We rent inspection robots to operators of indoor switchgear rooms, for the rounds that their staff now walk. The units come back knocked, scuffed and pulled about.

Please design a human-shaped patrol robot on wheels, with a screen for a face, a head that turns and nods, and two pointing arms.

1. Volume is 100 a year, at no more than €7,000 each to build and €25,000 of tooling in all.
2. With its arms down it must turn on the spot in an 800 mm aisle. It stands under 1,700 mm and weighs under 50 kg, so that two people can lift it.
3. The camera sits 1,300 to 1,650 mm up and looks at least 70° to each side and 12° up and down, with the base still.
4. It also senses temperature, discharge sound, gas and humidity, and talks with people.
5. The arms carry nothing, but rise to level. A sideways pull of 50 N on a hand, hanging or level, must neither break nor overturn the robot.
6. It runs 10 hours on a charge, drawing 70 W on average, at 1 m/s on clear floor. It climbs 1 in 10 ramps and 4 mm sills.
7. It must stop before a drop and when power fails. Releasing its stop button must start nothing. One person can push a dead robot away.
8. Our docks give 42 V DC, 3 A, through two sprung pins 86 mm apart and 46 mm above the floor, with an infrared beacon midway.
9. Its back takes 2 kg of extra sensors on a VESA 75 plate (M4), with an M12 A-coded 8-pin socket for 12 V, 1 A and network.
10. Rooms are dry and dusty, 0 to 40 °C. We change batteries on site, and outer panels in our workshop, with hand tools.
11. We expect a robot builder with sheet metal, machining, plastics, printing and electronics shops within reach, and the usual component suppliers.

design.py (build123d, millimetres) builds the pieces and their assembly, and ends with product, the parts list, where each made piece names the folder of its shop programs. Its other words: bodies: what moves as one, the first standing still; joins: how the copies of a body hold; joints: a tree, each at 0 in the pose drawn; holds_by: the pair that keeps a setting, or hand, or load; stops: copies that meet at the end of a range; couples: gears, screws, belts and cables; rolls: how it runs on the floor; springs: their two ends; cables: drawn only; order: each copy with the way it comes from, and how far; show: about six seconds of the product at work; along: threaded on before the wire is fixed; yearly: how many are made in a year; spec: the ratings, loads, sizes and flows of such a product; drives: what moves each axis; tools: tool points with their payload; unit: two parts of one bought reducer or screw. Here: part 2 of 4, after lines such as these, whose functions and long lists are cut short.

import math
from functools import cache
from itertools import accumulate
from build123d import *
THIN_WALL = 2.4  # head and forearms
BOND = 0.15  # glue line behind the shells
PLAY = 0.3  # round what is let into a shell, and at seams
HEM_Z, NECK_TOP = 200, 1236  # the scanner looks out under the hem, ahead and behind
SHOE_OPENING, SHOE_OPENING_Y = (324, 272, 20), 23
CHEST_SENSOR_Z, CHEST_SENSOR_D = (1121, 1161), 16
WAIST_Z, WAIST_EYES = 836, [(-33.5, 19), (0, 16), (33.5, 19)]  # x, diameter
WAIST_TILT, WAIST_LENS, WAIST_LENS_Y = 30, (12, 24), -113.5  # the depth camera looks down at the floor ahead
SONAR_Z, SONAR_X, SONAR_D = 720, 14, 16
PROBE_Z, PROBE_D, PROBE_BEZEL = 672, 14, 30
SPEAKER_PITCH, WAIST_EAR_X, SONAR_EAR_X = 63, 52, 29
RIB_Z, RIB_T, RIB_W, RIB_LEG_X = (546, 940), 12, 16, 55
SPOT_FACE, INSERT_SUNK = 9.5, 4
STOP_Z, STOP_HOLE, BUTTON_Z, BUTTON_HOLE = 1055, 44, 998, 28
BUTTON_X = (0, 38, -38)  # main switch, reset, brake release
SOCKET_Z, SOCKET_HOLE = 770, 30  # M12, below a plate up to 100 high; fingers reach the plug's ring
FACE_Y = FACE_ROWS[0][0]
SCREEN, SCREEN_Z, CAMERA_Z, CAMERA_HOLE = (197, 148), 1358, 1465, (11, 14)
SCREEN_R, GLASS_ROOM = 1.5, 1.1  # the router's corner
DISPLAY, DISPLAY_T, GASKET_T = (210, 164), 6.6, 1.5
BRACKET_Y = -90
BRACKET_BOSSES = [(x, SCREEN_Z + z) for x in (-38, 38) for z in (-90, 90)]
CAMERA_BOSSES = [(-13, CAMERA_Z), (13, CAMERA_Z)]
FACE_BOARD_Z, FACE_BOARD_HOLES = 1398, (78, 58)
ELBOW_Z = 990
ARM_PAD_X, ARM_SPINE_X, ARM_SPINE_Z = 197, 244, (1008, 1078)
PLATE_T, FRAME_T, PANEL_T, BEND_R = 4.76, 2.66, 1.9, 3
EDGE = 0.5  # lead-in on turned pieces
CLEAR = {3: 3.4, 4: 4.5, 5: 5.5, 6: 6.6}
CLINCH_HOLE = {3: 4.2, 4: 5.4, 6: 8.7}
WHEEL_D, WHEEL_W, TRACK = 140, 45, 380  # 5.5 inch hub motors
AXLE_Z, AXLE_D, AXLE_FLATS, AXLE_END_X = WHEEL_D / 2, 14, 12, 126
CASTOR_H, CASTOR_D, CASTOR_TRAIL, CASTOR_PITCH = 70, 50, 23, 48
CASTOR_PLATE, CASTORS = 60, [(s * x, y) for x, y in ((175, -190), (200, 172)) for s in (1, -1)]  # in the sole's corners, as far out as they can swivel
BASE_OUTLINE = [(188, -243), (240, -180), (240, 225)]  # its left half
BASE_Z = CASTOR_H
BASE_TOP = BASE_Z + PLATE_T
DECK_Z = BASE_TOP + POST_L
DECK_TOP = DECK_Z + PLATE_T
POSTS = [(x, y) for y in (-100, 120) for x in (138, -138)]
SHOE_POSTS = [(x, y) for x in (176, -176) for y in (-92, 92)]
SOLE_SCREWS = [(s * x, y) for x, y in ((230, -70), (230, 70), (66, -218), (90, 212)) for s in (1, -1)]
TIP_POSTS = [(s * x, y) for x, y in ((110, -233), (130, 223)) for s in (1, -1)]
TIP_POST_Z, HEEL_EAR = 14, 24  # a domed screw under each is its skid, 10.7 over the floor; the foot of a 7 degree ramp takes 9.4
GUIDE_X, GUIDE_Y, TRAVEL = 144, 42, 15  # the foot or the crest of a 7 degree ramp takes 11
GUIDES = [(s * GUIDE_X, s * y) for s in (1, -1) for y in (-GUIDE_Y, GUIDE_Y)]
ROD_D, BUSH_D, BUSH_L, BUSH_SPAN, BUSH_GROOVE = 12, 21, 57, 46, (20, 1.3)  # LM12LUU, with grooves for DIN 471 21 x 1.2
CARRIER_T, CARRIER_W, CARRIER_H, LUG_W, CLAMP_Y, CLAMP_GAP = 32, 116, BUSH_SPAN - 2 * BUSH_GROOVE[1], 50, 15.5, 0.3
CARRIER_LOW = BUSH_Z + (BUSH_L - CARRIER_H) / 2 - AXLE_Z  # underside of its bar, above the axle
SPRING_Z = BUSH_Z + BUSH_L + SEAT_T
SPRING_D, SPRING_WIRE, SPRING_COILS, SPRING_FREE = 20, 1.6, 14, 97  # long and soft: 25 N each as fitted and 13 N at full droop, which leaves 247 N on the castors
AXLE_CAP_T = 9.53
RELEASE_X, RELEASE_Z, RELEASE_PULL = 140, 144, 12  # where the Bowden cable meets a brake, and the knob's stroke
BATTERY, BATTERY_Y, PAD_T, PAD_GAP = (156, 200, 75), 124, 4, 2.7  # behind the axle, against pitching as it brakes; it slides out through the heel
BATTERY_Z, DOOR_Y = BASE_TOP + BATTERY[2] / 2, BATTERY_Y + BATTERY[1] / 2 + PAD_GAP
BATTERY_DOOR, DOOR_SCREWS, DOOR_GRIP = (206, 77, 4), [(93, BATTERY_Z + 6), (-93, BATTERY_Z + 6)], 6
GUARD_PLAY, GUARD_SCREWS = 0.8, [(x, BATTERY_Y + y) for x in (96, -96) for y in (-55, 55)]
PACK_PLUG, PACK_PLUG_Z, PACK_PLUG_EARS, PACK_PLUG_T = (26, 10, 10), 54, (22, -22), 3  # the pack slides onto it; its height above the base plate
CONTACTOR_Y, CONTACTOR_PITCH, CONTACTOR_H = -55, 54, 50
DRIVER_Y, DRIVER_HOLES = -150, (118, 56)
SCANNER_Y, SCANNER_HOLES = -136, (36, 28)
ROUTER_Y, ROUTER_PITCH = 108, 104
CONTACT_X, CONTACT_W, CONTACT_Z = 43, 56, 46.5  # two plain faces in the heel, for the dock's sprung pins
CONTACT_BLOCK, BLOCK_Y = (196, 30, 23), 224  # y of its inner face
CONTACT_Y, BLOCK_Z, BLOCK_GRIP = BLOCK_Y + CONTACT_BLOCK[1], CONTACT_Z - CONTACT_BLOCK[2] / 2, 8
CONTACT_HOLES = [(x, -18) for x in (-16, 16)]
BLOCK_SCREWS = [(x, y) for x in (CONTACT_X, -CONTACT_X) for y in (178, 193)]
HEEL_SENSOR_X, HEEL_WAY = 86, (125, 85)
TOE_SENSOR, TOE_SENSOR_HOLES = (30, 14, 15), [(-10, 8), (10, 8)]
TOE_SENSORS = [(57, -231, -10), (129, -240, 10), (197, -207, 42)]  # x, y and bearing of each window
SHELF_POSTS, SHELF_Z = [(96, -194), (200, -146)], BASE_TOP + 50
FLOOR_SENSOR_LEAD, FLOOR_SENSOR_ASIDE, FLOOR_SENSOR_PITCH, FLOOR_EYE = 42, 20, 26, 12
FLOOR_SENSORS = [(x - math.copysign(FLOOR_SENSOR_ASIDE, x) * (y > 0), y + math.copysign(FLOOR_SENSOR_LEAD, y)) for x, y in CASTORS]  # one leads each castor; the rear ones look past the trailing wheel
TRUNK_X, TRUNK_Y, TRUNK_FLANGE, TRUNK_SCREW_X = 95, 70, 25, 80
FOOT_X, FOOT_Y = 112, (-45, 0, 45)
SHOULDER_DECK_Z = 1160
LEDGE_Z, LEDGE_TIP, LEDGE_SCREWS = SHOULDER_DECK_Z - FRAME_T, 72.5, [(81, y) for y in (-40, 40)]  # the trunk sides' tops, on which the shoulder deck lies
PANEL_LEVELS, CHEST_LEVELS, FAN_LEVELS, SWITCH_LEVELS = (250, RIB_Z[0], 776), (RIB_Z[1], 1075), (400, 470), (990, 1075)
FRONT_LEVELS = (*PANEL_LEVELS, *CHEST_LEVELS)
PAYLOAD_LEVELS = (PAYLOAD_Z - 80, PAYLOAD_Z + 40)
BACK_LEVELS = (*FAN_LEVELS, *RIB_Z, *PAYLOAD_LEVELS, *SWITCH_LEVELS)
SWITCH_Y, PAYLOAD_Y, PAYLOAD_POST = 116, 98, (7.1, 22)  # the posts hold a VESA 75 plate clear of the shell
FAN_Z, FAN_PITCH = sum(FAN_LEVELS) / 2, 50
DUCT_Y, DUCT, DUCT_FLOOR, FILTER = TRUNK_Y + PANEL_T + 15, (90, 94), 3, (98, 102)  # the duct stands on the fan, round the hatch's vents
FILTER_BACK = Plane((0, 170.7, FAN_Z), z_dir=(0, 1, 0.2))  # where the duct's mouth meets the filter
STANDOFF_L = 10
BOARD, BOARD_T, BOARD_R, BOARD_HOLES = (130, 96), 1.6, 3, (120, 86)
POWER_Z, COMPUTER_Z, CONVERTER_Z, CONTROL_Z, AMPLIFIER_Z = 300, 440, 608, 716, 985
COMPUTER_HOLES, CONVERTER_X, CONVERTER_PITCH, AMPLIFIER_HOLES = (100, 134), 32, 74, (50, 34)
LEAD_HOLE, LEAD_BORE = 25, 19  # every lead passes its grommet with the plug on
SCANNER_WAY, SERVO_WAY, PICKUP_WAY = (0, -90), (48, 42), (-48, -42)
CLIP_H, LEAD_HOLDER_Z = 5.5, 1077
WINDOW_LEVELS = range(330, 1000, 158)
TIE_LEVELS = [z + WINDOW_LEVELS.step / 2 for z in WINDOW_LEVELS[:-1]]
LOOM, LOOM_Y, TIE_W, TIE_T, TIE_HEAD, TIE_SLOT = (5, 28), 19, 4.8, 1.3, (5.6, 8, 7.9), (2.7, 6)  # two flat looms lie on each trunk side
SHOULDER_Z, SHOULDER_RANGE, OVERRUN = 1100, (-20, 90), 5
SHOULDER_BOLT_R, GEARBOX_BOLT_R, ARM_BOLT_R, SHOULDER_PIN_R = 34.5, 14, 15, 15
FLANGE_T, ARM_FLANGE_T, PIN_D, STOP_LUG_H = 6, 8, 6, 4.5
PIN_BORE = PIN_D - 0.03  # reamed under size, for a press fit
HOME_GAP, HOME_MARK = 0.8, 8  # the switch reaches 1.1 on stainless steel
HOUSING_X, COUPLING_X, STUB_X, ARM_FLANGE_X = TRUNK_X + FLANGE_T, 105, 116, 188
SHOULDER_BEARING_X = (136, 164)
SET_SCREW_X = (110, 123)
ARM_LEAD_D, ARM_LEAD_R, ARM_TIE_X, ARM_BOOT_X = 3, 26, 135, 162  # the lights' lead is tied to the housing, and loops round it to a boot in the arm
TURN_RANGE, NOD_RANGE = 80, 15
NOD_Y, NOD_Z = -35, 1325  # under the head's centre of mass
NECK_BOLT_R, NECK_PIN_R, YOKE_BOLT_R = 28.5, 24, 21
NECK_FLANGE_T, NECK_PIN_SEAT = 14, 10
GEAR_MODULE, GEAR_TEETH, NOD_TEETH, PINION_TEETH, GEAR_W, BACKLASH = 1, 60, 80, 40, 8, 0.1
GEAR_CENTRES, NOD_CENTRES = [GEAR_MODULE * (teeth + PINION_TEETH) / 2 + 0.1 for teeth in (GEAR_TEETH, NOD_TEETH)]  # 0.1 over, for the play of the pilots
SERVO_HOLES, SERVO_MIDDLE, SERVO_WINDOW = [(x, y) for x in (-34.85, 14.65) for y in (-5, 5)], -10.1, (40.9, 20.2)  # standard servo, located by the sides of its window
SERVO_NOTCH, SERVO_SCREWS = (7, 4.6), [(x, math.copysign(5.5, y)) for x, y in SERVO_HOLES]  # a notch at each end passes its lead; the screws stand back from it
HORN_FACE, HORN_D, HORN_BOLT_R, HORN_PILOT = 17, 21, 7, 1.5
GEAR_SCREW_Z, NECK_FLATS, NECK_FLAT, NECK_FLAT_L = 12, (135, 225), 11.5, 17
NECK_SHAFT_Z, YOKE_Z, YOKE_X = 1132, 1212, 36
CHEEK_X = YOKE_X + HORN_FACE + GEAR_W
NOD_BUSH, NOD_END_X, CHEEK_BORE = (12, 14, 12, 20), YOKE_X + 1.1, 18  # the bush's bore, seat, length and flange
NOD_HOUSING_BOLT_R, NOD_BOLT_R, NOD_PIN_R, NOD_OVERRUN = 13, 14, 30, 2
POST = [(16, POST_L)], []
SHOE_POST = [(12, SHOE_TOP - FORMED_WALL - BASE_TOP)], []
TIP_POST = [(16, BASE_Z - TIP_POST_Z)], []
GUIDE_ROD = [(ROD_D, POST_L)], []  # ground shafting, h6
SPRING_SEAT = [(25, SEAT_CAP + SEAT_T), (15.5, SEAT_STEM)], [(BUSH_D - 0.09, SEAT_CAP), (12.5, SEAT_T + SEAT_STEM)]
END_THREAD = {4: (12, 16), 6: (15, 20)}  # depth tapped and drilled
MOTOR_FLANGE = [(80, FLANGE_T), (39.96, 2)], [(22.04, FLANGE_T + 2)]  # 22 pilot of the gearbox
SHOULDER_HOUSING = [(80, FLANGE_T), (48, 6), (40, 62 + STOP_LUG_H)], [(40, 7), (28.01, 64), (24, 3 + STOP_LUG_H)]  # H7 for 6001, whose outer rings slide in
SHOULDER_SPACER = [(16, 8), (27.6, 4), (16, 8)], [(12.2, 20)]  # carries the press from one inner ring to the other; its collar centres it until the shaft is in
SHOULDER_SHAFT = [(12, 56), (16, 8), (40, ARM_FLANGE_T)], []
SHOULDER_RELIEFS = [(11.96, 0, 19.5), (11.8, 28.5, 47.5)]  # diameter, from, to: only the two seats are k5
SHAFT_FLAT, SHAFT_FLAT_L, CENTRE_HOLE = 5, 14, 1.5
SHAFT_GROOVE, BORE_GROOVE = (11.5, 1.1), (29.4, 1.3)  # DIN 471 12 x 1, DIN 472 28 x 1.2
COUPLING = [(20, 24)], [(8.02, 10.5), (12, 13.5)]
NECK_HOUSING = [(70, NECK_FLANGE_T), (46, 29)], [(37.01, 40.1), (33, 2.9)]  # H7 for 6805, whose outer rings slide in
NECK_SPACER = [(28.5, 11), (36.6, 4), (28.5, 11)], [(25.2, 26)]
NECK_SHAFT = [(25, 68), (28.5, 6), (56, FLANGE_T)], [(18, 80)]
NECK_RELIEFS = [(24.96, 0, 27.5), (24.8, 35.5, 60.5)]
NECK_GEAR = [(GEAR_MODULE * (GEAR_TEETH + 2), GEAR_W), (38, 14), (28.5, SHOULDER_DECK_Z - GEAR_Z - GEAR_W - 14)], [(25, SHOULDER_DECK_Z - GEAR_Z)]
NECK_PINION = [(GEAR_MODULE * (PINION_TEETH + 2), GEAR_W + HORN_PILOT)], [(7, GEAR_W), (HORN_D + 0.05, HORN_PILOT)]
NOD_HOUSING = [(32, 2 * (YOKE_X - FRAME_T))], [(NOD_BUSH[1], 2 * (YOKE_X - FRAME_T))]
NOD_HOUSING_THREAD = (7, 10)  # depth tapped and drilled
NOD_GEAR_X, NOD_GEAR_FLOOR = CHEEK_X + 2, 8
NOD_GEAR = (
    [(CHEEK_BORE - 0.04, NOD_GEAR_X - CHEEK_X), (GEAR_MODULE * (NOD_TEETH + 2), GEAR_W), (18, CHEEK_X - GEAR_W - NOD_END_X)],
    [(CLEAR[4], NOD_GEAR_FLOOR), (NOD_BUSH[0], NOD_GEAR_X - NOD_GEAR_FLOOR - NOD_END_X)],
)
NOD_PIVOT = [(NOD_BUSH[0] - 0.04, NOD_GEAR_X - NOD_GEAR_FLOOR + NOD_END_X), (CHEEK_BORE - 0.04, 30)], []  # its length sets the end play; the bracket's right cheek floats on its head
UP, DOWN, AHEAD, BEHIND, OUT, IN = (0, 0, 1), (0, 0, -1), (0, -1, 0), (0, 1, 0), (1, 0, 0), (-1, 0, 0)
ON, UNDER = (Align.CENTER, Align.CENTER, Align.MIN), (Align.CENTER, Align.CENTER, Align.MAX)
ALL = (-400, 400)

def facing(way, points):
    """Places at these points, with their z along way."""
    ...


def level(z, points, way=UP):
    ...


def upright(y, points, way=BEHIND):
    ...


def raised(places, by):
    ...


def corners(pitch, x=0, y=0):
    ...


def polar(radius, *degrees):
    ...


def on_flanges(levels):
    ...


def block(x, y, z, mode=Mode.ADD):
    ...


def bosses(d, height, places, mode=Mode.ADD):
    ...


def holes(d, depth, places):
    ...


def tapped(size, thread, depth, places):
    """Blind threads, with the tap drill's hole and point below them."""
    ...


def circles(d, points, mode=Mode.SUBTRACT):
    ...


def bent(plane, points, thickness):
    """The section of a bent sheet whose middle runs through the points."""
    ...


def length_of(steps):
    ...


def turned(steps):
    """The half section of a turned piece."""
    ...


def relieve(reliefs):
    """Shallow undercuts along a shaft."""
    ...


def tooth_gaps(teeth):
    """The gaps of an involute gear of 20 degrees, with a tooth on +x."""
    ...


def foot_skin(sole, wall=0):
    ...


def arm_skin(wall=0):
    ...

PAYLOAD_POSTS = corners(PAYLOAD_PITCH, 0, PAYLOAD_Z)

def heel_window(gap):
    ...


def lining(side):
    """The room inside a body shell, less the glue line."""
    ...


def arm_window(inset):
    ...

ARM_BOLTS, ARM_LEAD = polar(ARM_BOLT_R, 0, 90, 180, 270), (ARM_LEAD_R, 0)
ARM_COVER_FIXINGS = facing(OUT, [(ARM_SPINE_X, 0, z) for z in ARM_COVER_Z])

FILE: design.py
def make_arm_light_cover():
    with BuildPart() as feet:
        bosses(10, 50, ARM_COVER_FIXINGS)
        add(arm_skin(THIN_WALL / 2), mode=Mode.INTERSECT)
    with BuildPart() as cover:
        extrude(arm_window(PLAY), 60, both=True)
        add(arm_skin(), mode=Mode.INTERSECT)
        add(arm_skin(THIN_WALL), mode=Mode.SUBTRACT)
        add(feet.part)
        bosses(CLEAR[3], 4, ARM_COVER_FIXINGS, Mode.SUBTRACT)
        bosses(6.4, 50, [p * Pos(0, 0, 4) for p in ARM_COVER_FIXINGS], Mode.SUBTRACT)
    return cover.part


def make_forearm():
    with BuildPart() as arm:
        add(arm_skin())
        block(ALL, ALL, (ELBOW_Z, 1200), Mode.SUBTRACT)
        add(arm_skin(THIN_WALL), mode=Mode.SUBTRACT)
    return arm.part


# ---------------------------------------------------------------- chassis
CASTOR_SCREWS = [p for x, y in CASTORS for p in corners((CASTOR_PITCH, CASTOR_PITCH), x, y)]
SHELF_FEET = [(side * x, y) for side in (1, -1) for x, y in SHELF_POSTS]
CONTACTOR_EARS = [(side * CONTACTOR_PITCH / 2, CONTACTOR_Y) for side in (1, -1)]
FLOOR_SENSOR_EARS = [(x + side * FLOOR_SENSOR_PITCH / 2, y) for x, y in FLOOR_SENSORS for side in (1, -1)]
CONTACT_SCREWS = [(side * (CONTACT_X + x), CONTACT_Y + y) for x, y in CONTACT_HOLES for side in (1, -1)]
HEEL_EYES = upright(BLOCK_Y, [(x, CONTACT_Z) for x in (0, HEEL_SENSOR_X, -HEEL_SENSOR_X)], AHEAD)
BASE_TAPS = {5: CASTOR_SCREWS, 4: SOLE_SCREWS + GUARD_SCREWS + BLOCK_SCREWS + SHELF_FEET + CONTACTOR_EARS + corners(DRIVER_HOLES, 0, DRIVER_Y), 3: FLOOR_SENSOR_EARS}
TRUNK_FEET = [(x, y) for x in (FOOT_X, -FOOT_X) for y in FOOT_Y]
ROUTER_EARS = [(ROUTER_PITCH / 2, ROUTER_Y), (-ROUTER_PITCH / 2, ROUTER_Y)]


def make_base_plate():
    with BuildPart() as plate:
        with BuildSketch() as outline:
            Polygon(*BASE_OUTLINE, *[(-x, y) for x, y in BASE_OUTLINE[::-1]], align=None)
            fillet(outline.vertices(), 32)
            circles(110, [(0, -260)])  # between the toes
            circles(HEEL_EAR, TIP_POSTS[2:], Mode.ADD)
            with Locations((TRACK / 2, 0), (-TRACK / 2, 0)):
                RectangleRounded(WHEEL_W + 16, WHEEL_D + 12, 6, mode=Mode.SUBTRACT)
            with Locations((135, 0), (-135, 0)):
                RectangleRounded(78, LUG_W + 6, 6, mode=Mode.SUBTRACT)
            circles(LEAD_HOLE, [HEEL_WAY])
            circles(FLOOR_EYE, FLOOR_SENSORS)
            circles(CLEAR[6], POSTS + GUIDES + TIP_POSTS)
            circles(4.8, SHOE_POSTS)
            for size, points in BASE_TAPS.items():
                circles(size, points)
        extrude(outline.sketch, PLATE_T)
    return plate.part


def make_battery_door():
    seats = upright(DOOR_Y + DOOR_GRIP, DOOR_SCREWS)
    with BuildPart() as door:
        extrude(heel_window(0), 60, dir=BEHIND)
        add(foot_skin(False), mode=Mode.INTERSECT)
        holes(5, DOOR_GRIP, seats)
        bosses(SPOT_FACE, 30, seats, Mode.SUBTRACT)
    return door.part


def toe_places(side):
    return [Location((side * x, y, SHELF_Z + FRAME_T), (0, 0, side * bearing)) for x, y, bearing in TOE_SENSORS]


def make_sensor_shelf():
    """Holds three range sensors behind the windows of one toe; turned over, it serves the other."""
    with BuildPart() as shelf:
        with BuildSketch() as outline:
            Polygon((36, -226), (70, -243), (130, -247), (186, -224), (216, -194), (210, -134), (190, -134), (150, -184), (86, -184), (36, -210), align=None)
            fillet(outline.vertices(), 6)
            circles(CLEAR[4], SHELF_POSTS)
            circles(CLEAR[3], [tuple((place * Pos(hole)).position)[:2] for place in toe_places(1) for hole in TOE_SENSOR_HOLES])
        extrude(amount=FRAME_T)
    return shelf.part


def make_top_deck():
    """Smaller than the shoe cover's opening, so that the cover lifts past it."""
    with BuildPart() as deck:
        with BuildSketch() as outline:
            with Locations((0, SHOE_OPENING_Y)):
                Rectangle(SHOE_OPENING[0] - 12, SHOE_OPENING[1] - 6)
            with Locations((0, SCANNER_Y)):
                Rectangle(80, 72)
            fillet(outline.vertices(), 18)
            with Locations((0, 10)):
                RectangleRounded(150, 90, 15, mode=Mode.SUBTRACT)  # cable way
            circles(LEAD_HOLE, [SCANNER_WAY])
            circles(CLEAR[6], POSTS + GUIDES)
            circles(CLINCH_HOLE[6], TRUNK_FEET)
            circles(CLINCH_HOLE[4], ROUTER_EARS)
            circles(3.6, corners(SCANNER_HOLES, 0, SCANNER_Y))
        extrude(amount=PLATE_T)
    return deck.part


def pillar(steps, size):
    with BuildPart() as post:
        revolve(turned(steps))
        tapped(size, *END_THREAD[size], level(0, [(0, 0)], DOWN) + level(length_of(steps), [(0, 0)]))
    return post.part


def make_deck_post():
    return pillar(POST, 6)


def make_shoe_post():
    return pillar(SHOE_POST, 4)


def make_tip_post():
    """Meets the floor when the robot is pushed over its front or rear castors."""
    return pillar(TIP_POST, 6)


def make_guide_rod():
    return pillar(GUIDE_ROD, 6)


def make_spring_seat():
    with BuildPart() as seat:
        revolve(turned(SPRING_SEAT))
    return seat.part


def make_wheel_spring():
    with BuildPart() as spring:  # the room that its coils take
        Cylinder(SPRING_D / 2, DECK_Z - SPRING_Z, align=ON)
        Hole(SPRING_D / 2 - SPRING_WIRE)
    return spring.part


def make_wheel_carrier():
    across, low = (-CARRIER_T / 2, CARRIER_T / 2), CLAMP_GAP - AXLE_FLATS / 2
    with BuildPart() as carrier:
        block(across, (-CARRIER_W / 2, CARRIER_W / 2), (CARRIER_LOW, CARRIER_LOW + CARRIER_H))
        holes(BUSH_D, CARRIER_H, level(CARRIER_LOW + CARRIER_H, [(0, GUIDE_Y), (0, -GUIDE_Y)]))
        chamfer(carrier.edges().filter_by(GeomType.CIRCLE), EDGE)
        block(across, (-LUG_W / 2, LUG_W / 2), (low, CARRIER_LOW))
        block(ALL, (-AXLE_D / 2 - 0.05, AXLE_D / 2 + 0.05), (low, AXLE_FLATS / 2), Mode.SUBTRACT)  # the axle's flats stand proud, so the cap squeezes them
        tapped(6, *END_THREAD[6], level(low, [(0, CLAMP_Y), (0, -CLAMP_Y)], DOWN))
    return carrier.part


def make_axle_cap():
    with BuildPart() as cap:
        with BuildSketch():
            RectangleRounded(CARRIER_T, LUG_W + 1, 3)
            circles(CLEAR[6], [(0, CLAMP_Y), (0, -CLAMP_Y)])
        extrude(amount=AXLE_CAP_T)
    return cap.part


def make_battery_guard():
    """A tunnel with a stop in front, which carries the pack's plug, and two ears behind for the door."""
    mid, ear_z = PANEL_T / 2, DOOR_SCREWS[0][1] - BASE_TOP
    x, top, foot = BATTERY[0] / 2 + GUARD_PLAY + mid, BATTERY[2] + GUARD_PLAY + mid, GUARD_SCREWS[0][0] + 9
    front, back = -BATTERY[1] / 2 - mid, DOOR_Y - BATTERY_Y - mid
    with BuildPart() as guard:
        extrude(bent(Plane.XZ, [(-foot, mid), (-x, mid), (-x, top), (x, top), (x, mid), (foot, mid)], PANEL_T), 72, both=True)
        with BuildSketch(Plane.YZ):  # leaves four legs
            RectangleRounded(76, 110, 10)
        extrude(amount=150, both=True, mode=Mode.SUBTRACT)
        extrude(bent(Plane.YZ, [(front, top - 40), (front, top), (0, top)], PANEL_T), 40, both=True)
        for side in (1, -1):
            extrude(bent(Plane.XY.offset(ear_z), [(side * x, 60), (side * x, back), (side * (DOOR_SCREWS[0][0] + 9), back)], PANEL_T), 14, both=True)
        holes(5, PANEL_T, level(PANEL_T, [(u, v - BATTERY_Y) for u, v in GUARD_SCREWS]))
        holes(CLINCH_HOLE[4], PANEL_T, upright(back + mid, [(u, ear_z) for u, _ in DOOR_SCREWS]))
        with BuildSketch(Plane.XZ.offset(-front)):
            with Locations((0, PACK_PLUG_Z)):
                RectangleRounded(PACK_PLUG[0] + 4, PACK_PLUG[1] + 4, 2)
            circles(3, [(u, PACK_PLUG_Z) for u in PACK_PLUG_EARS], Mode.ADD)
        extrude(amount=mid, both=True, mode=Mode.SUBTRACT)
    return guard.part


def make_battery_pad():
    with BuildPart() as pad:
        with BuildSketch():
            RectangleRounded(120, 40, 8)
        extrude(amount=PAD_T)
    return pad.part


def make_contact_block():
    """Hangs under the base plate, and carries the charge contacts, the dock's receiver and the heel sensors."""
    seats = level(BASE_Z - BLOCK_GRIP, BLOCK_SCREWS, DOWN)
    with BuildPart() as stand:
        with Locations((0, (BLOCK_Y + CONTACT_Y) / 2, CONTACT_Z)):
            Box(*CONTACT_BLOCK)
        chamfer(stand.edges().filter_by(Axis.X).group_by(Axis.Y)[-1].sort_by(Axis.Z)[0], 2)  # clears the contacts' bend
        for x in (CONTACT_X, -CONTACT_X):
            block((x - 10, x + 10), (170, BLOCK_Y), (BLOCK_Z, BLOCK_Z + CONTACT_BLOCK[2]))
            block((x - 10, x + 10), (170, 201), (BLOCK_Z, BASE_Z))
        holes(CHEST_SENSOR_D + 0.2, CONTACT_BLOCK[1], HEEL_EYES)
        holes(5, 10, level(BLOCK_Z, CONTACT_SCREWS, DOWN))
        holes(CLEAR[4], BLOCK_GRIP, seats)
        bosses(8, 40, seats, Mode.SUBTRACT)
    return stand.part


def make_charge_contact():
    mid = PANEL_T / 2
    with BuildPart() as contact:
        extrude(bent(Plane.YZ, [(-26, -mid), (mid, -mid), (mid, CONTACT_BLOCK[2])], PANEL_T), CONTACT_W / 2, both=True)
        holes(CLEAR[4], PANEL_T, level(0, CONTACT_HOLES))
    return contact.part


# ---------------------------------------------------------------- trunk
def make_trunk_side():
    x, y, tip = TRUNK_X - FRAME_T / 2, TRUNK_Y - FRAME_T / 2, TRUNK_X - TRUNK_FLANGE
    low, top, foot, ledge = DECK_TOP + 12, LEDGE_Z - 12, DECK_TOP + FRAME_T / 2, LEDGE_Z - FRAME_T / 2
    with BuildPart() as side:
        extrude(bent(Plane.XY.offset(low), [(tip, -y), (x, -y), (x, y), (tip, y)], FRAME_T), top - low, dir=UP)
        extrude(bent(Plane.XZ, [(x, low + 10), (x, foot), (FOOT_X + 12, foot)], FRAME_T), 58, both=True)
        extrude(bent(Plane.XZ, [(x, top - 10), (x, ledge), (LEDGE_TIP, ledge)], FRAME_T), 52, both=True)
        holes(7, 10, level(DECK_TOP + 5, [(FOOT_X, y) for y in FOOT_Y]))
        holes(CLINCH_HOLE[4], FRAME_T, level(LEDGE_Z, LEDGE_SCREWS))
        holes(CLINCH_HOLE[4], 200, upright(100, [(TRUNK_SCREW_X, z) for z in {*FRONT_LEVELS, *BACK_LEVELS}]))
        with BuildSketch(Plane.YZ):
            with Locations(*[(0, z) for z in WINDOW_LEVELS]):
                RectangleRounded(76, 124, 24)
            with Locations(*[(way * LOOM_Y, z) for way in (1, -1) for z in TIE_LEVELS]), GridLocations(LOOM[1] + TIE_SLOT[0], 0, 2, 1):
                Rectangle(*TIE_SLOT)
            with Locations((0, SHOULDER_Z)):
                Circle(27.5)  # the motor passes through
                circles(CLINCH_HOLE[4], polar(SHOULDER_BOLT_R), Mode.ADD)
        extrude(amount=TRUNK_X, mode=Mode.SUBTRACT)
    return side.part


NECK_STOPS = polar(NECK_PIN_R, *[180 + way * (TURN_RANGE + OVERRUN + 2 * math.degrees(math.asin(PIN_D / 2 / NECK_PIN_R))) for way in (1, -1)])
TURN_SERVO = Location(Plane((GEAR_CENTRES, 0, SHOULDER_DECK_Z - FRAME_T), x_dir=BEHIND, z_dir=DOWN))
NOD_SERVO = facing(OUT, [(YOKE_X, NOD_Y + NOD_CENTRES, NOD_Z)])[0]


def servo_seat(place):
    with Locations(place * Pos(SERVO_MIDDLE, 0)):
        Box(*SERVO_WINDOW, FRAME_T, align=UNDER, mode=Mode.SUBTRACT)
    with BuildSketch(Plane(place * Pos(SERVO_MIDDLE, 0))) as notches:
        SlotOverall(SERVO_WINDOW[0] + 2 * SERVO_NOTCH[0], SERVO_NOTCH[1])
    extrude(notches.sketch, -FRAME_T, mode=Mode.SUBTRACT)
    holes(3.2, FRAME_T, [place * Pos(p) for p in SERVO_SCREWS])


def make_shoulder_deck():
    y, top, low = TRUNK_Y + FRAME_T / 2 + 1.5, SHOULDER_DECK_Z - FRAME_T / 2, SHOULDER_DECK_Z - 22  # its flanges only stiffen it, and stand clear of the trunk
    with BuildPart() as deck:
        extrude(bent(Plane.YZ, [(-y, low), (-y, top), (y, top), (y, low)], FRAME_T), TRUNK_X - 3, both=True)
        holes(5, FRAME_T, level(SHOULDER_DECK_Z, [(side * x, y) for x, y in LEDGE_SCREWS for side in (1, -1)]))
        with BuildSketch(Plane.XY.offset(SHOULDER_DECK_Z)):
            Circle(NECK_HOUSING[1][-1][0] / 2)  # its rim carries the lower bearing's outer ring
            circles(CLINCH_HOLE[4], polar(NECK_BOLT_R), Mode.ADD)
            circles(PIN_D + 0.1, NECK_STOPS[:1], Mode.ADD)  # a hole and a slot locate the housing by its two pins
            with Locations(NECK_STOPS[1]):
                SlotOverall(PIN_D + 1, PIN_D + 0.1, rotation=90)
            circles(LEAD_HOLE, [SERVO_WAY, PICKUP_WAY], Mode.ADD)
        extrude(amount=-FRAME_T, mode=Mode.SUBTRACT)
        servo_seat(TURN_SERVO)
    return deck.part


BOARD_POSTS = corners(BOARD_HOLES, 0, POWER_Z) + corners(BOARD_HOLES, 0, CONTROL_Z)
UNIT_FIXINGS = corners(COMPUTER_HOLES, 0, COMPUTER_Z) + corners((2 * CONVERTER_X, CONVERTER_PITCH), 0, CONVERTER_Z)
AMPLIFIER_POSTS = corners(AMPLIFIER_HOLES, 0, AMPLIFIER_Z)
FAN_FIXINGS = corners((FAN_PITCH, FAN_PITCH), 0, FAN_Z)


def panel(levels):
    """A flat plate across the trunk's flanges; its y is the height above the floor."""
    with Locations((0, (levels[0] + levels[-1]) / 2)):
        RectangleRounded(2 * TRUNK_SCREW_X + 20, levels[-1] - levels[0] + 24, 5)
    circles(5, on_flanges(levels))


def make_equipment_panel():
    with BuildPart() as plate:
        with BuildSketch():
            panel(PANEL_LEVELS)
            circles(5, [(RIB_LEG_X, RIB_Z[0]), (-RIB_LEG_X, RIB_Z[0])])
            circles(CLINCH_HOLE[3], BOARD_POSTS)
            circles(CLINCH_HOLE[4], UNIT_FIXINGS)
            with Locations((0, POWER_Z), (0, CONTROL_Z)):
                RectangleRounded(90, 60, 15, mode=Mode.SUBTRACT)
        extrude(amount=PANEL_T)
    return plate.part


def make_chest_panel():
    with BuildPart() as plate:
        with BuildSketch():
            panel(CHEST_LEVELS)
            circles(5, [(RIB_LEG_X, RIB_Z[1]), (-RIB_LEG_X, RIB_Z[1]), (0, LEAD_HOLDER_Z)])
            circles(CLINCH_HOLE[3], AMPLIFIER_POSTS)
            with Locations((0, 1045)):
                RectangleRounded(110, 44, 15, mode=Mode.SUBTRACT)
        extrude(amount=PANEL_T)
    return plate.part


def make_lead_holder():
    """Holds the head's four leads on the neck's axis, off the motors and the rim of the turning shaft."""
    with BuildPart() as holder:
        with BuildSketch():
            Circle(11)
            Rectangle(12, TRUNK_Y, align=(Align.CENTER, Align.MAX))
            Circle(7, mode=Mode.SUBTRACT)
            Rectangle(3.6, 12, align=(Align.CENTER, Align.MIN), mode=Mode.SUBTRACT)  # each lead is pressed in here
        extrude(amount=6, both=True)
        holes(5, 10, upright(-TRUNK_Y, [(0, 0)], AHEAD))
    return holder.part


def make_fan_plate():
    with BuildPart() as plate:
        with BuildSketch():
            panel(FAN_LEVELS)
            circles(57, [(0, FAN_Z)])
            circles(CLINCH_HOLE[4], FAN_FIXINGS)
        extrude(amount=PANEL_T)
    return plate.part


def make_fan_duct():
    """Brings the fan its air from the hatch alone; the fan's screws hold it."""
    x, z, top = DUCT[0] / 2, DUCT[1] / 2, DUCT_Y + DUCT_FLOOR
    with BuildPart() as duct:
        block((-x, x), (DUCT_Y, 200), (FAN_Z - z, FAN_Z + z))
        block((THIN_WALL - x, x - THIN_WALL), (top, 200), (FAN_Z - z + THIN_WALL, FAN_Z + z - THIN_WALL), Mode.SUBTRACT)
        split(bisect_by=FILTER_BACK, keep=Keep.BOTTOM)
        holes(57, DUCT_FLOOR, upright(top, [(0, FAN_Z)]))
        holes(CLEAR[4], DUCT_FLOOR, upright(top, FAN_FIXINGS))
    return duct.part


def make_fan_filter():
    """Lies inside the hatch, over its vents, and is pressed on the duct's mouth."""
    x, z = FILTER[0] / 2, FILTER[1] / 2
    with BuildPart() as mat:
        block((-x, x), (150, 250), (FAN_Z - z, FAN_Z + z))
        split(bisect_by=FILTER_BACK)
        add(lining(1), mode=Mode.INTERSECT)
    return mat.part


def hat(levels, half, face):
    """A bracket across the trunk's rear flanges, whose face lies close behind the body's back."""
    foot, top, tip = TRUNK_Y + PANEL_T / 2, face - PANEL_T / 2, TRUNK_SCREW_X + 10
    section = bent(Plane.XY.offset(levels[0] - 12), [(-tip, foot), (-half, foot), (-half, top), (half, top), (half, foot), (tip, foot)], PANEL_T)
    extrude(section, levels[1] - levels[0] + 24, dir=UP)
    holes(5, 60, upright(face, on_flanges(levels)))


def make_switch_bracket():
    with BuildPart() as bracket:
        hat(SWITCH_LEVELS, 59, SWITCH_Y)
        holes(22.3, 5, upright(SWITCH_Y, [(0, STOP_Z)]))  # IEC 60947-5-1, 22 mm
        holes(19.3, 5, upright(SWITCH_Y, [(x, BUTTON_Z) for x in BUTTON_X]))
    return bracket.part


def make_payload_bracket():
    """Carries further inspection sensors, on four posts that stand through the back of the waist."""
    with BuildPart() as bracket:
        hat(PAYLOAD_LEVELS, 54, PAYLOAD_Y)
        holes(PAYLOAD_POST[0], 5, upright(PAYLOAD_Y, PAYLOAD_POSTS))
        holes(16.2, 5, upright(PAYLOAD_Y, [(0, SOCKET_Z)]))  # IEC 61076-2-101 socket, M16 x 1.5
    return bracket.part


# ---------------------------------------------------------------- shoulder, along its own z
STOP_LUG_X = SHOULDER_PIN_R * math.cos(math.radians((SHOULDER_RANGE[1] - SHOULDER_RANGE[0]) / 2 + OVERRUN)) - PIN_D / 2
ARM_PIN_PAIRS = [polar(SHOULDER_PIN_R, a, a + 180) for a in (sum(SHOULDER_RANGE) / 2, -sum(SHOULDER_RANGE) / 2)]  # the holes used on the left and on the right


def make_motor_flange():
    with BuildPart() as flange:
        revolve(turned(MOTOR_FLANGE))
        holes(CLEAR[4], 10, level(0, polar(SHOULDER_BOLT_R), DOWN))
        holes(CLEAR[3], 10, level(0, polar(GEARBOX_BOLT_R), DOWN))
    return flange.part


def make_shoulder_housing():
    at, end = SET_SCREW_X[1] - HOUSING_X, length_of(SHOULDER_HOUSING)
    with BuildPart() as housing:
        revolve(turned(SHOULDER_HOUSING))
        holes(*BORE_GROOVE, level(SHOULDER_BEARING_X[0] - HOUSING_X, [(0, 0)]))
        holes(CLEAR[4], FLANGE_T, level(0, polar(SHOULDER_BOLT_R), DOWN))
        for side in (1, -1):  # leaves two lugs, which the arm's two pins meet together
            block((side * STOP_LUG_X, side * 30), ALL, (end - STOP_LUG_H, end), Mode.SUBTRACT)
        holes(6, 12, facing(OUT, [(20, 0, at)]))  # for the set screw's key
        holes(8, 12, facing(IN, [(-20, 0, at)]))  # M8 x 1, home switch
    return housing.part


def make_shoulder_spacer():
    with BuildPart() as spacer:
        revolve(turned(SHOULDER_SPACER))
    return spacer.part


def make_shoulder_shaft():
    end, seat = length_of(SHOULDER_SHAFT), SHOULDER_BEARING_X[0] - STUB_X
    with BuildPart() as shaft:
        revolve(turned(SHOULDER_SHAFT))
        relieve([*SHOULDER_RELIEFS, (SHAFT_GROOVE[0], seat - SHAFT_GROOVE[1], seat)])
        Cone(CENTRE_HOLE, 0, CENTRE_HOLE, align=ON, mode=Mode.SUBTRACT)
        block((SHAFT_FLAT, 10), ALL, (0, SHAFT_FLAT_L), Mode.SUBTRACT)
        holes(4, ARM_FLANGE_T, level(end, ARM_BOLTS))
        holes(PIN_BORE, ARM_FLANGE_T, level(end, sum(ARM_PIN_PAIRS, [])))
    return shaft.part


def make_shoulder_coupling():
    with BuildPart() as coupling:
        revolve(turned(COUPLING))
        holes(4, 10, facing(OUT, [(10, 0, x - COUPLING_X) for x in SET_SCREW_X]))
        holes(HOME_MARK, 10, facing(IN, [(-10, 0, SET_SCREW_X[1] - COUPLING_X)]))
    return coupling.part


# ---------------------------------------------------------------- neck
def make_neck_housing():
    with BuildPart() as housing:
        revolve(turned(NECK_HOUSING))
        holes(CLEAR[4], NECK_FLANGE_T, level(0, polar(NECK_BOLT_R), DOWN))
        holes(PIN_BORE, NECK_PIN_SEAT + 1, level(0, NECK_STOPS, DOWN))
    return housing.part


def make_neck_spacer():
    with BuildPart() as spacer:
        revolve(turned(NECK_SPACER))
    return spacer.part


def make_neck_shaft():
    with BuildPart() as shaft:
        revolve(turned(NECK_SHAFT))
        relieve(NECK_RELIEFS)
        with Locations(*[Rot(0, 0, a) * Pos(NECK_FLAT + 2, 0) for a in NECK_FLATS]):  # for the gear's set screws
            Box(4, 20, NECK_FLAT_L, align=ON, mode=Mode.SUBTRACT)
        holes(4, FLANGE_T, level(length_of(NECK_SHAFT), polar(YOKE_BOLT_R)))
    return shaft.part


GEAR_SET_SCREWS = [Rot(0, 0, a) * facing(OUT, [(NECK_FLAT + 6, 0, GEAR_SCREW_Z)])[0] for a in NECK_FLATS]

def make_neck_gear():
    with BuildPart() as gear:
        revolve(turned(NECK_GEAR))
        extrude(tooth_gaps(GEAR_TEETH), GEAR_W, dir=UP, mode=Mode.SUBTRACT)
        holes(PIN_BORE, GEAR_W, level(GEAR_W, polar(NECK_PIN_R, 180)))
        holes(4, 10, raised(GEAR_SET_SCREWS, 2))
    return gear.part


def make_neck_pinion():
    with BuildPart() as pinion:
        revolve(turned(NECK_PINION))
        extrude(tooth_gaps(PINION_TEETH), length_of(NECK_PINION), dir=UP, mode=Mode.SUBTRACT)
        holes(3.2, GEAR_W, level(GEAR_W, polar(HORN_BOLT_R)))
    return pinion.part


def on_nod(x, points=((0, 0),), way=OUT):
    """Places across the nod axis; the points lie behind and above it."""
    return facing(way, [(x, NOD_Y + y, NOD_Z + z) for y, z in points])


NOD_HOUSING_BOLTS = polar(NOD_HOUSING_BOLT_R, -90, 0, 90)


def yoke_cheek(side):
    """One upright of the neck's yoke; the left also carries the nod servo and the stops."""
    x, low, waist, top = side * (YOKE_X - FRAME_T / 2), YOKE_Z + FRAME_T / 2, NECK_TOP + 9, NOD_Z + 24
    front, back = (NOD_Y - 37, NOD_Y + NOD_CENTRES + 18) if side > 0 else (NOD_Y - 20, NOD_Y + 20)
    swing = math.radians(NOD_RANGE + NOD_OVERRUN)
    flank = [(NOD_Y - ahead, ahead * math.tan(swing) + PIN_D / 2 / math.cos(swing)) for ahead in (NOD_PIN_R - 7, NOD_PIN_R + 8)]
    with BuildPart() as cheek:
        extrude(bent(Plane.XZ, [(side * 5, low), (x, low), (x, top)], FRAME_T), 80, both=True)
        with BuildSketch(Plane.YZ) as outline:
            Polygon((-22, YOKE_Z), (22, YOKE_Z), (22, waist), (back, NOD_Z - 24 * (1 + side)), (back, top), (front, top), (front, NOD_Z - 24), (-22, waist), align=None)
            fillet(outline.vertices().sort_by(Axis.Y)[2:], 6)
            Polygon(*[(y, NOD_Z + z) for y, z in flank], *[(y, NOD_Z - z) for y, z in flank[::-1]], align=None, mode=Mode.SUBTRACT)
        extrude(amount=50, both=True, mode=Mode.INTERSECT)
        holes(20, 5, level(YOKE_Z, [(0, 0)], DOWN))
        holes(5, 5, level(YOKE_Z, polar(YOKE_BOLT_R), DOWN))
        holes(NOD_BUSH[1] + 0.1, 2 * YOKE_X, on_nod(YOKE_X))
        holes(CLEAR[3], 2 * YOKE_X, on_nod(YOKE_X, NOD_HOUSING_BOLTS))
        if side > 0:
            servo_seat(NOD_SERVO)
    return cheek.part


def make_servo_cheek():
    return yoke_cheek(1)


def make_pivot_cheek():
    return yoke_cheek(-1)


FACE_BOARD_POSTS = corners(FACE_BOARD_HOLES, 0, FACE_BOARD_Z)


def make_head_bracket():
    x, y, tip = CHEEK_X + PANEL_T / 2, BRACKET_Y + PANEL_T / 2, NOD_Y + 18
    with BuildPart() as bracket:
        extrude(bent(Plane.XY.offset(NOD_Z - 26), [(-x, tip), (-x, y), (x, y), (x, tip)], PANEL_T), 140, dir=UP)
        with BuildSketch(Plane.YZ) as cheek:
            Polygon((BRACKET_Y, NOD_Z - 26), (tip, NOD_Z - 26), (tip, NOD_Z + 18), (BRACKET_Y + 18, NOD_Z + 114), (BRACKET_Y, NOD_Z + 114), align=None)
            fillet(cheek.vertices().sort_by(Axis.X)[2:], 6)
        extrude(amount=70, both=True, mode=Mode.INTERSECT)
        with BuildSketch(Plane.XZ.offset(-BRACKET_Y)):
            with Locations((0, SCREEN_Z)):
                RectangleRounded(90, 192, 4)
        extrude(amount=-PANEL_T)
        with BuildSketch(Plane.XZ.offset(-BRACKET_Y)):
            circles(CLEAR[3] + 0.2, BRACKET_BOSSES, Mode.ADD)
            circles(CLINCH_HOLE[3], FACE_BOARD_POSTS, Mode.ADD)
            with Locations((0, 1325)):
                RectangleRounded(56, 56, 10)  # the display's lead
        extrude(amount=-PANEL_T, mode=Mode.SUBTRACT)
        with BuildSketch(Plane.YZ):
            with Locations((NOD_Y, NOD_Z)):
                Circle(CHEEK_BORE / 2)
        extrude(amount=70, both=True, mode=Mode.SUBTRACT)
        holes(CLEAR[3], PANEL_T, on_nod(CHEEK_X + PANEL_T, polar(NOD_BOLT_R)))
    return bracket.part


def make_nod_housing():
    """Ties the yoke's cheeks, and carries both bushes in one bore."""
    with BuildPart() as housing:
        revolve(turned(NOD_HOUSING))
        tapped(3, *NOD_HOUSING_THREAD, level(0, NOD_HOUSING_BOLTS, DOWN) + level(length_of(NOD_HOUSING), NOD_HOUSING_BOLTS))
    return housing.part


def make_nod_gear():
    face = NOD_GEAR_X - CHEEK_X
    with BuildPart() as gear:
        revolve(turned(NOD_GEAR))
        extrude(tooth_gaps(NOD_TEETH), face + GEAR_W, dir=UP, mode=Mode.SUBTRACT)
        holes(3, GEAR_W, level(face, polar(NOD_BOLT_R), DOWN))
        holes(PIN_BORE, GEAR_W, level(face, polar(NOD_PIN_R, -90), DOWN))
    return gear.part


def make_nod_pivot():
    with BuildPart() as pivot:
        revolve(turned(NOD_PIVOT))
        tapped(4, *END_THREAD[4], level(0, [(0, 0)], DOWN))
    return pivot.part


def make_display_gasket():
    with BuildPart() as gasket:
        with BuildSketch():
            Rectangle(*DISPLAY)
            Rectangle(SCREEN[0] + 3, SCREEN[1] + 3, mode=Mode.SUBTRACT)
        extrude(amount=GASKET_T)
    return gasket.part


# ---------------------------------------------------------------- standard parts
def socket(flats, top, depth):
    with BuildSketch(Plane.XY.offset(top)) as hexagon:
        RegularPolygon(flats / 2, 6, major_radius=False)
    extrude(hexagon.sketch, -depth, mode=Mode.SUBTRACT)


@cache
def make_cap_screw(d, length):
    """ISO 4762."""
    head, flats = {3: (5.5, 2.5), 4: (7, 3), 5: (8.5, 4), 6: (10, 5)}[d]
    with BuildPart() as screw:
        Cylinder(head / 2, d, align=ON)
        Cylinder(d / 2, length, align=UNDER)
        ends = screw.edges().filter_by(GeomType.CIRCLE).sort_by(Axis.Z)
        chamfer([ends[0], ends[-1]], 0.1 * d)
        socket(flats, d, 0.55 * d)
    return screw.part


@cache
def make_button_screw(d, length):
    """ISO 7380."""
    head, high, flats = {3: (5.7, 1.65, 2), 4: (7.6, 2.2, 2.5), 6: (10.5, 3.3, 4)}[d]
    with BuildPart() as screw:
        with BuildSketch(Plane.XZ):
            with BuildLine():
                rim, crown = (head / 2, 0.15 * high), (0.42 * d, high)
                Polyline(crown, (0, high), (0, -length), (0.4 * d, -length), (d / 2, 0.1 * d - length), (d / 2, 0), (head / 2, 0), rim)
                RadiusArc(crown, rim, d)
            make_face()
        revolve()
        socket(flats, high, 0.6 * high)
    return screw.part


def make_nut(d, flats, high, collar=0):
    with BuildPart() as nut:
        with BuildSketch():
            RegularPolygon(flats / 2, 6, major_radius=False)
        extrude(amount=high)
        bosses(flats - 0.5, high + collar, [(0, 0, 0)])
        Hole(d / 2)
    return nut.part


def make_ring_terminal():
    with BuildPart() as lug:
        with BuildSketch():
            Circle(4)
            Polygon((0, -4), (4, -4), (8, -1.5), (8, 1.5), (4, 4), (0, 4), align=None)
            Circle(4.3 / 2, mode=Mode.SUBTRACT)
        extrude(amount=1.6)
        bosses(4.2, 7, facing(OUT, [(7, 0, 2.2)]))
        holes(2.6, 5.5, facing(OUT, [(14, 0, 2.2)]))
    return lug.part


def make_lead_clip():
    with BuildPart() as clip:
        Box(19, 19, 2, align=ON)
        bosses(8, 8, facing(OUT, [(-4, 0, CLIP_H)]))
        holes(5, 8, facing(OUT, [(4, 0, CLIP_H)]))
        block(ALL, (-0.5, 0.5), (CLIP_H, 12), Mode.SUBTRACT)
    return clip.part


def make_loom_tie():
    """Closed round a loom and the bridge of sheet behind it."""
    deep = LOOM[0] + FRAME_T
    with BuildPart() as tie:  # all are drawn round the fullest loom
        with BuildSketch():
            RectangleRounded(deep + 2 * TIE_T, LOOM[1] + 2 * TIE_T, TIE_T)
            Rectangle(deep, LOOM[1], mode=Mode.SUBTRACT)
        extrude(amount=TIE_W / 2, both=True)
        with Locations(((deep + TIE_HEAD[0]) / 2, 0)):
            Box(*TIE_HEAD)
    return tie.part


def make_shoulder_tie():
    """Closed round a shoulder housing and the lead that lies on it."""
    radius, lead = SHOULDER_HOUSING[0][-1][0] / 2, ARM_LEAD_D / 2
    lean = math.degrees(math.acos((radius - lead) / (radius + lead)))
    with BuildPart() as tie:
        with BuildSketch():
            for more, mode in ((TIE_T, Mode.ADD), (0, Mode.SUBTRACT)):
                Circle(radius + more, mode=mode)
                Polygon(*polar(radius + more, lean, -lean), *[(x + radius + lead, y) for x, y in polar(lead + more, -lean, lean)], align=None, mode=mode)
                circles(2 * (lead + more), [(radius + lead, 0)], mode)
        extrude(amount=TIE_W / 2, both=True)
        with Locations((-radius - TIE_HEAD[0] / 2 - BOND, 0)):
            Box(*TIE_HEAD)
    return tie.part


def make_arm_lead_boot():
    return sleeve(ARM_LEAD_D, (6, ARM_BOOT_X - ARM_PAD_X, -12), (7.9, -12, 0), (10, 0, 2))


def make_grommet(panel):
    return sleeve(LEAD_BORE, (LEAD_HOLE + 5, 0, 2), (LEAD_HOLE, -panel, 0), (LEAD_HOLE + 1.5, -panel - 1.5, -panel))


def make_shelf_standoff():
    with BuildPart() as standoff:
        with BuildSketch():
            RegularPolygon(3.5, 6, major_radius=False)
        extrude(amount=SHELF_Z - BASE_TOP)
        Cylinder(2, 6, align=UNDER)
        holes(4, 10, [(0, 0, SHELF_Z - BASE_TOP)])
    return standoff.part


def make_ball_bush():
    with BuildPart() as bush:
        Cylinder(BUSH_D / 2 - 0.005, BUSH_L, align=ON)
        chamfer(bush.edges().filter_by(GeomType.CIRCLE), 0.4)
        relieve([(BUSH_GROOVE[0], z, z + BUSH_GROOVE[1]) for z in ((BUSH_L - BUSH_SPAN) / 2, (BUSH_L + CARRIER_H) / 2)])
        Hole(ROD_D / 2 + 0.02)
    return bush.part


def make_set_screw(d, length):
    with BuildPart() as screw:
        Cylinder(d / 2, length, align=UNDER)
        chamfer(screw.edges().sort_by(Axis.Z)[0], 0.12 * d)
        socket(d / 2, 0, d / 2)
    return screw.part


def make_dowel(length):
    with BuildPart() as pin:
        Cylinder(PIN_D / 2, length, align=ON)
        chamfer(pin.edges().filter_by(GeomType.CIRCLE), 0.3)
    return pin.part


@cache
def sleeve(bore, *steps):
    """A round part with one bore, from steps (diameter, z from, z to)."""
    with BuildPart() as part:
        for d, low, high in steps:
            bosses(d, high - low, [(0, 0, low)])
        if bore:
            with Locations((0, 0, low)):
                Hole(bore / 2)
    return part.part


def make_clinch_nut(d):
    across, high = {4: (7.9, 2), 6: (11, 4)}[d]
    return sleeve(d, (CLINCH_HOLE[d], -0.9, 0), (across, 0, high))


def make_standoff():
    return sleeve(3, (CLINCH_HOLE[3], 0, STANDOFF_L))


def make_payload_standoff():
    return sleeve(4, (PAYLOAD_POST[0], 0, PAYLOAD_POST[1]))


def make_insert(d, length):
    return sleeve(d, (d + 1, -length, 0))


def make_bush(bore, seat, length, flange):
    return sleeve(bore, (seat, 1 - length, 0), (flange, 0, 1))


def make_bearing_ring(bore, outside, width):
    with BuildPart() as ring:
        Cylinder(outside / 2, width, align=ON)
        Hole(bore / 2)
        chamfer(ring.edges().filter_by(GeomType.CIRCLE), 0.3)
    return ring.part


def make_circlip(bore, outside, thick, lug_r):
    with BuildPart() as clip:
        with BuildSketch():
            Circle(outside / 2)
            Circle(bore / 2, mode=Mode.SUBTRACT)
            Rectangle(5, outside, align=(Align.CENTER, Align.MAX), mode=Mode.SUBTRACT)
            lugs = [(x, -math.sqrt(lug_r**2 - x**2)) for x in (3.4, -3.4)]
            circles(3.4, lugs, Mode.ADD)
            circles(1.7, lugs)
        extrude(amount=thick)
    return clip.part


# ---------------------------------------------------------------- bought units
def make_hub_stator():
    end = AXLE_END_X - TRACK / 2
    with BuildPart() as stator:
        bosses(AXLE_D, 20 - end, [(0, 0, end)])
        bosses(100, 24, [(0, 0, -8)])
        for side in (1, -1):
            block((side * AXLE_FLATS / 2, side * 10), ALL, (end, end + CARRIER_T + 4), Mode.SUBTRACT)
    return stator.part


def make_hub_rotor():
    with BuildPart() as rotor:
        Cylinder(58, WHEEL_W)
        chamfer(rotor.edges().filter_by(GeomType.CIRCLE), 1.5)
        Cylinder(50.5, 34, mode=Mode.SUBTRACT)
        holes(77, 30, [(0, 0, 0)])
        holes(AXLE_D + 0.1, 50, [(0, 0, 20.1)])
    return rotor.part


def make_hub_brake():
    back, tip = -WHEEL_W / 2 - 6, RELEASE_Z - AXLE_Z
    with BuildPart() as brake:  # magnet, springs and armature on the axle; the disc turns with the rotor
        add(sleeve(AXLE_D, (76, back, -8)))
        block((30, tip + 3), (-6, 6), (back, back + 4))  # release lever and its cable stop, as one
        bosses(5.5, TRACK / 2 + back - RELEASE_X, level(back, [(tip, 0)], DOWN))
    return brake.part


def make_tyre():
    with BuildPart() as tyre:
        Cylinder(WHEEL_D / 2, WHEEL_W)
        fillet(tyre.edges().filter_by(GeomType.CIRCLE), 8)
        Hole(58)
    return tyre.part


def make_castor_plate():
    with BuildPart() as plate:
        with BuildSketch():
            RectangleRounded(CASTOR_PLATE, CASTOR_PLATE, 5)
            circles(6.2, corners((CASTOR_PITCH, CASTOR_PITCH)))
        extrude(amount=-2)
        add(sleeve(0, (34, -5.9, -2), (8, -12.2, -5.9), (11, -14, -12.2)))  # upper race and king pin
    return plate.part


CASTOR_AXLE = Location((-CASTOR_TRAIL, 0, CASTOR_D / 2 - CASTOR_H), (90, 0, 0))


def make_castor_fork():
    with BuildPart() as fork:
        with BuildSketch(Plane.XZ) as leg:
            Polygon((-20, -10), (-34, -53), (-19, -53), (20, -18), (20, -10), align=None)
            fillet(leg.vertices().group_by(Axis.Y)[0], 5)
        extrude(amount=14.5, both=True)
        block(ALL, (-12.5, 12.5), (-60, -12), Mode.SUBTRACT)
        bosses(40, 4, [(0, 0, -10)])  # lower race
        holes(8.2, 15, [(0, 0, 0)])
        with Locations(CASTOR_AXLE):
            Cylinder(3, 36)
    return fork.part


def make_castor_wheel():
    with BuildPart() as wheel:
        Cylinder(CASTOR_D / 2, 20)
        fillet(wheel.edges().filter_by(GeomType.CIRCLE), 3)
        Cylinder(7.4, 24.6)
        Hole(3.1)
    return wheel.part


def make_battery():
    with BuildPart() as pack:
        Box(*BATTERY, align=ON)
        fillet(pack.edges(), 4)
        with Locations(*upright(-BATTERY[1] / 2, [(0, PACK_PLUG_Z)])):  # socket
            Box(*(size + 0.6 for size in PACK_PLUG), align=ON, mode=Mode.SUBTRACT)
    return pack.part


def make_battery_plug():
    with BuildPart() as connector:
        Box(*PACK_PLUG[:2], PACK_PLUG[2] + PANEL_T, align=UNDER)
        chamfer(connector.faces().sort_by(Axis.Z)[0].edges(), 2)
        with BuildSketch():
            RectangleRounded(2 * PACK_PLUG_EARS[0] + 12, PACK_PLUG[1] + 10, 3)
            circles(CLEAR[3], [(x, 0) for x in PACK_PLUG_EARS])
        extrude(amount=PACK_PLUG_T)
        Box(PACK_PLUG[0], PACK_PLUG[1] + 2, 18, align=ON)
    return connector.part


def cased(foot, case, fixings):
    """A unit in a case on a 2 mm foot."""
    with BuildPart() as unit:
        with BuildSketch():
            RectangleRounded(*foot, 3)
            circles(CLEAR[4], fixings)
        extrude(amount=2)
        with BuildSketch():
            RectangleRounded(*case[:2], 3)
        extrude(amount=case[2])
        with Locations((0, 0, case[2])):  # cooling ribs
            with GridLocations(7, 0, int(case[0] / 7) - 2, 1):
                Box(3.5, case[1] / 2, 4, mode=Mode.SUBTRACT)
    return unit.part


def make_wheel_driver():
    return cased((130, 76), (106, 76, 30), corners(DRIVER_HOLES))


def make_contactor():
    with BuildPart() as contactor:
        with BuildSketch():
            SlotCenterToCenter(CONTACTOR_PITCH, 14)
            circles(CLEAR[4], [(x, 0) for x, _ in CONTACTOR_EARS])
        extrude(amount=2)
        Cylinder(20, CONTACTOR_H - 10, align=ON)
        Box(34, 16, CONTACTOR_H, align=ON)  # terminal cover
    return contactor.part


def make_computer():
    return cased((124, 146), (124, 120, 42), corners(COMPUTER_HOLES))


def make_converter():
    return cased((56, 86), (56, 60, 24), [(0, CONVERTER_PITCH / 2), (0, -CONVERTER_PITCH / 2)])


def make_router():
    return cased((116, 56), (90, 56, 24), [(ROUTER_PITCH / 2, 0), (-ROUTER_PITCH / 2, 0)])


def bare_board(size, fixings):
    with BuildPart() as board:
        with BuildSketch():
            RectangleRounded(*size, BOARD_R)
            circles(3.2, fixings)
        extrude(amount=BOARD_T)
    return board.part


def make_laser_scanner():
    with BuildPart() as scanner:
        add(sleeve(0, (62, -20, 0), (56, -42, -20)))  # the beam leaves the lower drum
        holes(3, 9, level(0, corners(SCANNER_HOLES)))
    return scanner.part


def make_toe_sensor():
    with BuildPart() as sensor:
        Box(*TOE_SENSOR, align=(Align.CENTER, Align.MIN, Align.MIN))
        fillet(sensor.edges().filter_by(Axis.Z), 2)
        holes(6, 0.5, upright(0, [(x, TOE_SENSOR[2] / 2) for x in (-4, 4)], AHEAD))  # sender and receiver
        holes(3, 7, level(0, TOE_SENSOR_HOLES, DOWN))
    return sensor.part


def make_floor_sensor():
    with BuildPart() as sensor:
        add(bare_board((FLOOR_SENSOR_PITCH + 8, 14), [(side * FLOOR_SENSOR_PITCH / 2, 0) for side in (1, -1)]))
        Box(16, 14, 12, align=ON)
        Cylinder(FLOOR_EYE / 2 - 1, 8, align=UNDER)
    return sensor.part


def make_face_computer():
    with BuildPart() as module:
        add(bare_board((86, 66), corners(FACE_BOARD_HOLES)))
        block((-16, 16), (-14, 14), (BOARD_T, 12))  # heat sink
        block((-30, 30), (-33, -22), (BOARD_T, 12))  # sockets
        block((-24, 24), (25, 33), (BOARD_T, 8))
    return module.part


def make_amplifier():
    with BuildPart() as module:
        add(bare_board((58, 42), corners(AMPLIFIER_HOLES)))
        block((-18, 18), (-16, 16), (BOARD_T, 12))
    return module.part


def make_display():
    with BuildPart() as display:
        Box(*DISPLAY, DISPLAY_T, align=ON)
        with BuildSketch():  # cover glass
            RectangleRounded(*SCREEN, SCREEN_R)
        extrude(amount=BRACKET_Y - FACE_Y - 0.4)
    return display.part


def make_head_camera():
    with BuildPart() as camera:
        add(bare_board((34, 18), [(x, 0) for x, _ in CAMERA_BOSSES]))
        Box(14, 14, 5, align=UNDER)
        Cylinder(5.2, 8.6, align=UNDER)
    return camera.part


def make_microphone_array():
    return sleeve(0, (56, -BOARD_T, 0), (16, -6, -BOARD_T))


def make_depth_camera():
    with BuildPart() as camera:
        add(bare_board((2 * WAIST_EAR_X + 10, 26), [(WAIST_EAR_X, 0), (-WAIST_EAR_X, 0)]))
        Box(92, 26, 20, align=ON)
        bosses(*WAIST_LENS, level(0, [(x, 0) for x, _ in WAIST_EYES], DOWN))
    return camera.part


def make_sonar():
    with BuildPart() as sonar:
        add(bare_board((2 * SONAR_EAR_X + 8, 22), [(SONAR_EAR_X, 0), (-SONAR_EAR_X, 0)]))
        bosses(SONAR_D, 13, level(0, [(SONAR_X, 0), (-SONAR_X, 0)], DOWN))
        Box(12, 6, 8, align=ON)
    return sonar.part


def make_gas_probe():
    with BuildPart() as probe:
        Cylinder(PROBE_D / 2, 42, align=UNDER)
        fillet(probe.edges().sort_by(Axis.Z)[0], 5)
        Cylinder(10, 8, align=ON)
    return probe.part


def make_chest_sensor(length):
    return sleeve(0, (CHEST_SENSOR_D, -length, 0), (20, 0, 2))


def make_speaker():
    with BuildPart() as speaker:
        with BuildSketch():
            RectangleRounded(78, 78, 8)
            circles(4, corners((SPEAKER_PITCH, SPEAKER_PITCH)))
        extrude(amount=BOARD_T)
        Cone(36, 22, 20, align=ON)
        bosses(50, 14, [(0, 0, 20)])  # magnet
        Cone(33, 10, 15, align=ON, mode=Mode.SUBTRACT)
    return speaker.part


def make_led_strip(length):
    with BuildPart() as strip:
        Box(length, 10, 3, align=UNDER)
    return strip.part


def make_fan_frame():
    with BuildPart() as frame:
        with BuildSketch():
            RectangleRounded(60, 60, 4)
            circles(57, [(0, 0)])
            circles(4.3, corners((FAN_PITCH, FAN_PITCH)))
        extrude(amount=15)
        with PolarLocations(15, 3):  # struts
            Box(29, 3, 2.4, align=ON)
        add(sleeve(0, (29, 0, 2.4), (8, 2.4, 10)))
    return frame.part


def make_fan_rotor():
    with BuildPart() as rotor:
        with Locations((0, 0, 8.5)):
            Cylinder(14.5, 11)
            with PolarLocations(20, 7):
                Box(14, 12, 1, rotation=(40, 0, 0))
        holes(8.1, 10, [(0, 0, 10.1)])
    return rotor.part


def make_stop_button_body():
    with BuildPart() as body:
        add(sleeve(0, (22, -13, 0), (29.5, 0, 11)))
        holes(18.3, 6, [(0, 0, 11)])
    return body.part


def make_stop_button_head():
    with BuildPart() as head:
        add(sleeve(0, (18, 10, 20), (40, 20, 39)))
        fillet(head.edges().sort_by(Axis.Z)[-1], 9.5)
    return head.part


def make_stop_button_contacts():
    with BuildPart() as contacts:
        block((-15, 15), (-15, 15), (-19, -13))
        for side in (1, -1):
            block((side * 0.2, side * 10), (-19, 19), (-47, -19))
    return contacts.part


def make_panel_nut(d):
    return sleeve(d, (d + 7, -PANEL_T - 6, -PANEL_T))


def make_power_button_body():
    with BuildPart() as body:
        add(sleeve(0, (17, -36, -16), (19, -16, 0), (22, 0, 2)))
        holes(15.2, 8, [(0, 0, 2)])
    return body.part


def make_power_button_cap():
    return sleeve(0, (15, -3, 7))


def make_release_body():
    with BuildPart() as body:
        add(sleeve(0, (17, -44, -16), (19, -16, 0), (22, 0, 2)))
        holes(8.1, 30, [(0, 0, 2)])
    return body.part


def make_release_knob():
    with BuildPart() as knob:
        add(sleeve(0, (8, -28, 24), (24, 24, 33)))
        fillet(knob.edges().sort_by(Axis.Z)[-1], 4)
    return knob.part


def make_payload_socket():
    with BuildPart() as shell:
        add(sleeve(0, (16, -15, 0), (20, 0, 4), (15, 4, 14)))
        add(sleeve(8.4, (12, 5, 14)), mode=Mode.SUBTRACT)
        holes(1, 9, level(14, [(0, 0), *polar(2.7, *range(45, 360, 45))]))
    return shell.part


def nema_17(low, high):
    with BuildSketch(Plane.XY.offset(low)) as outline:
        Rectangle(42, 42)
        chamfer(outline.vertices(), 4)
    extrude(outline.sketch, high - low)
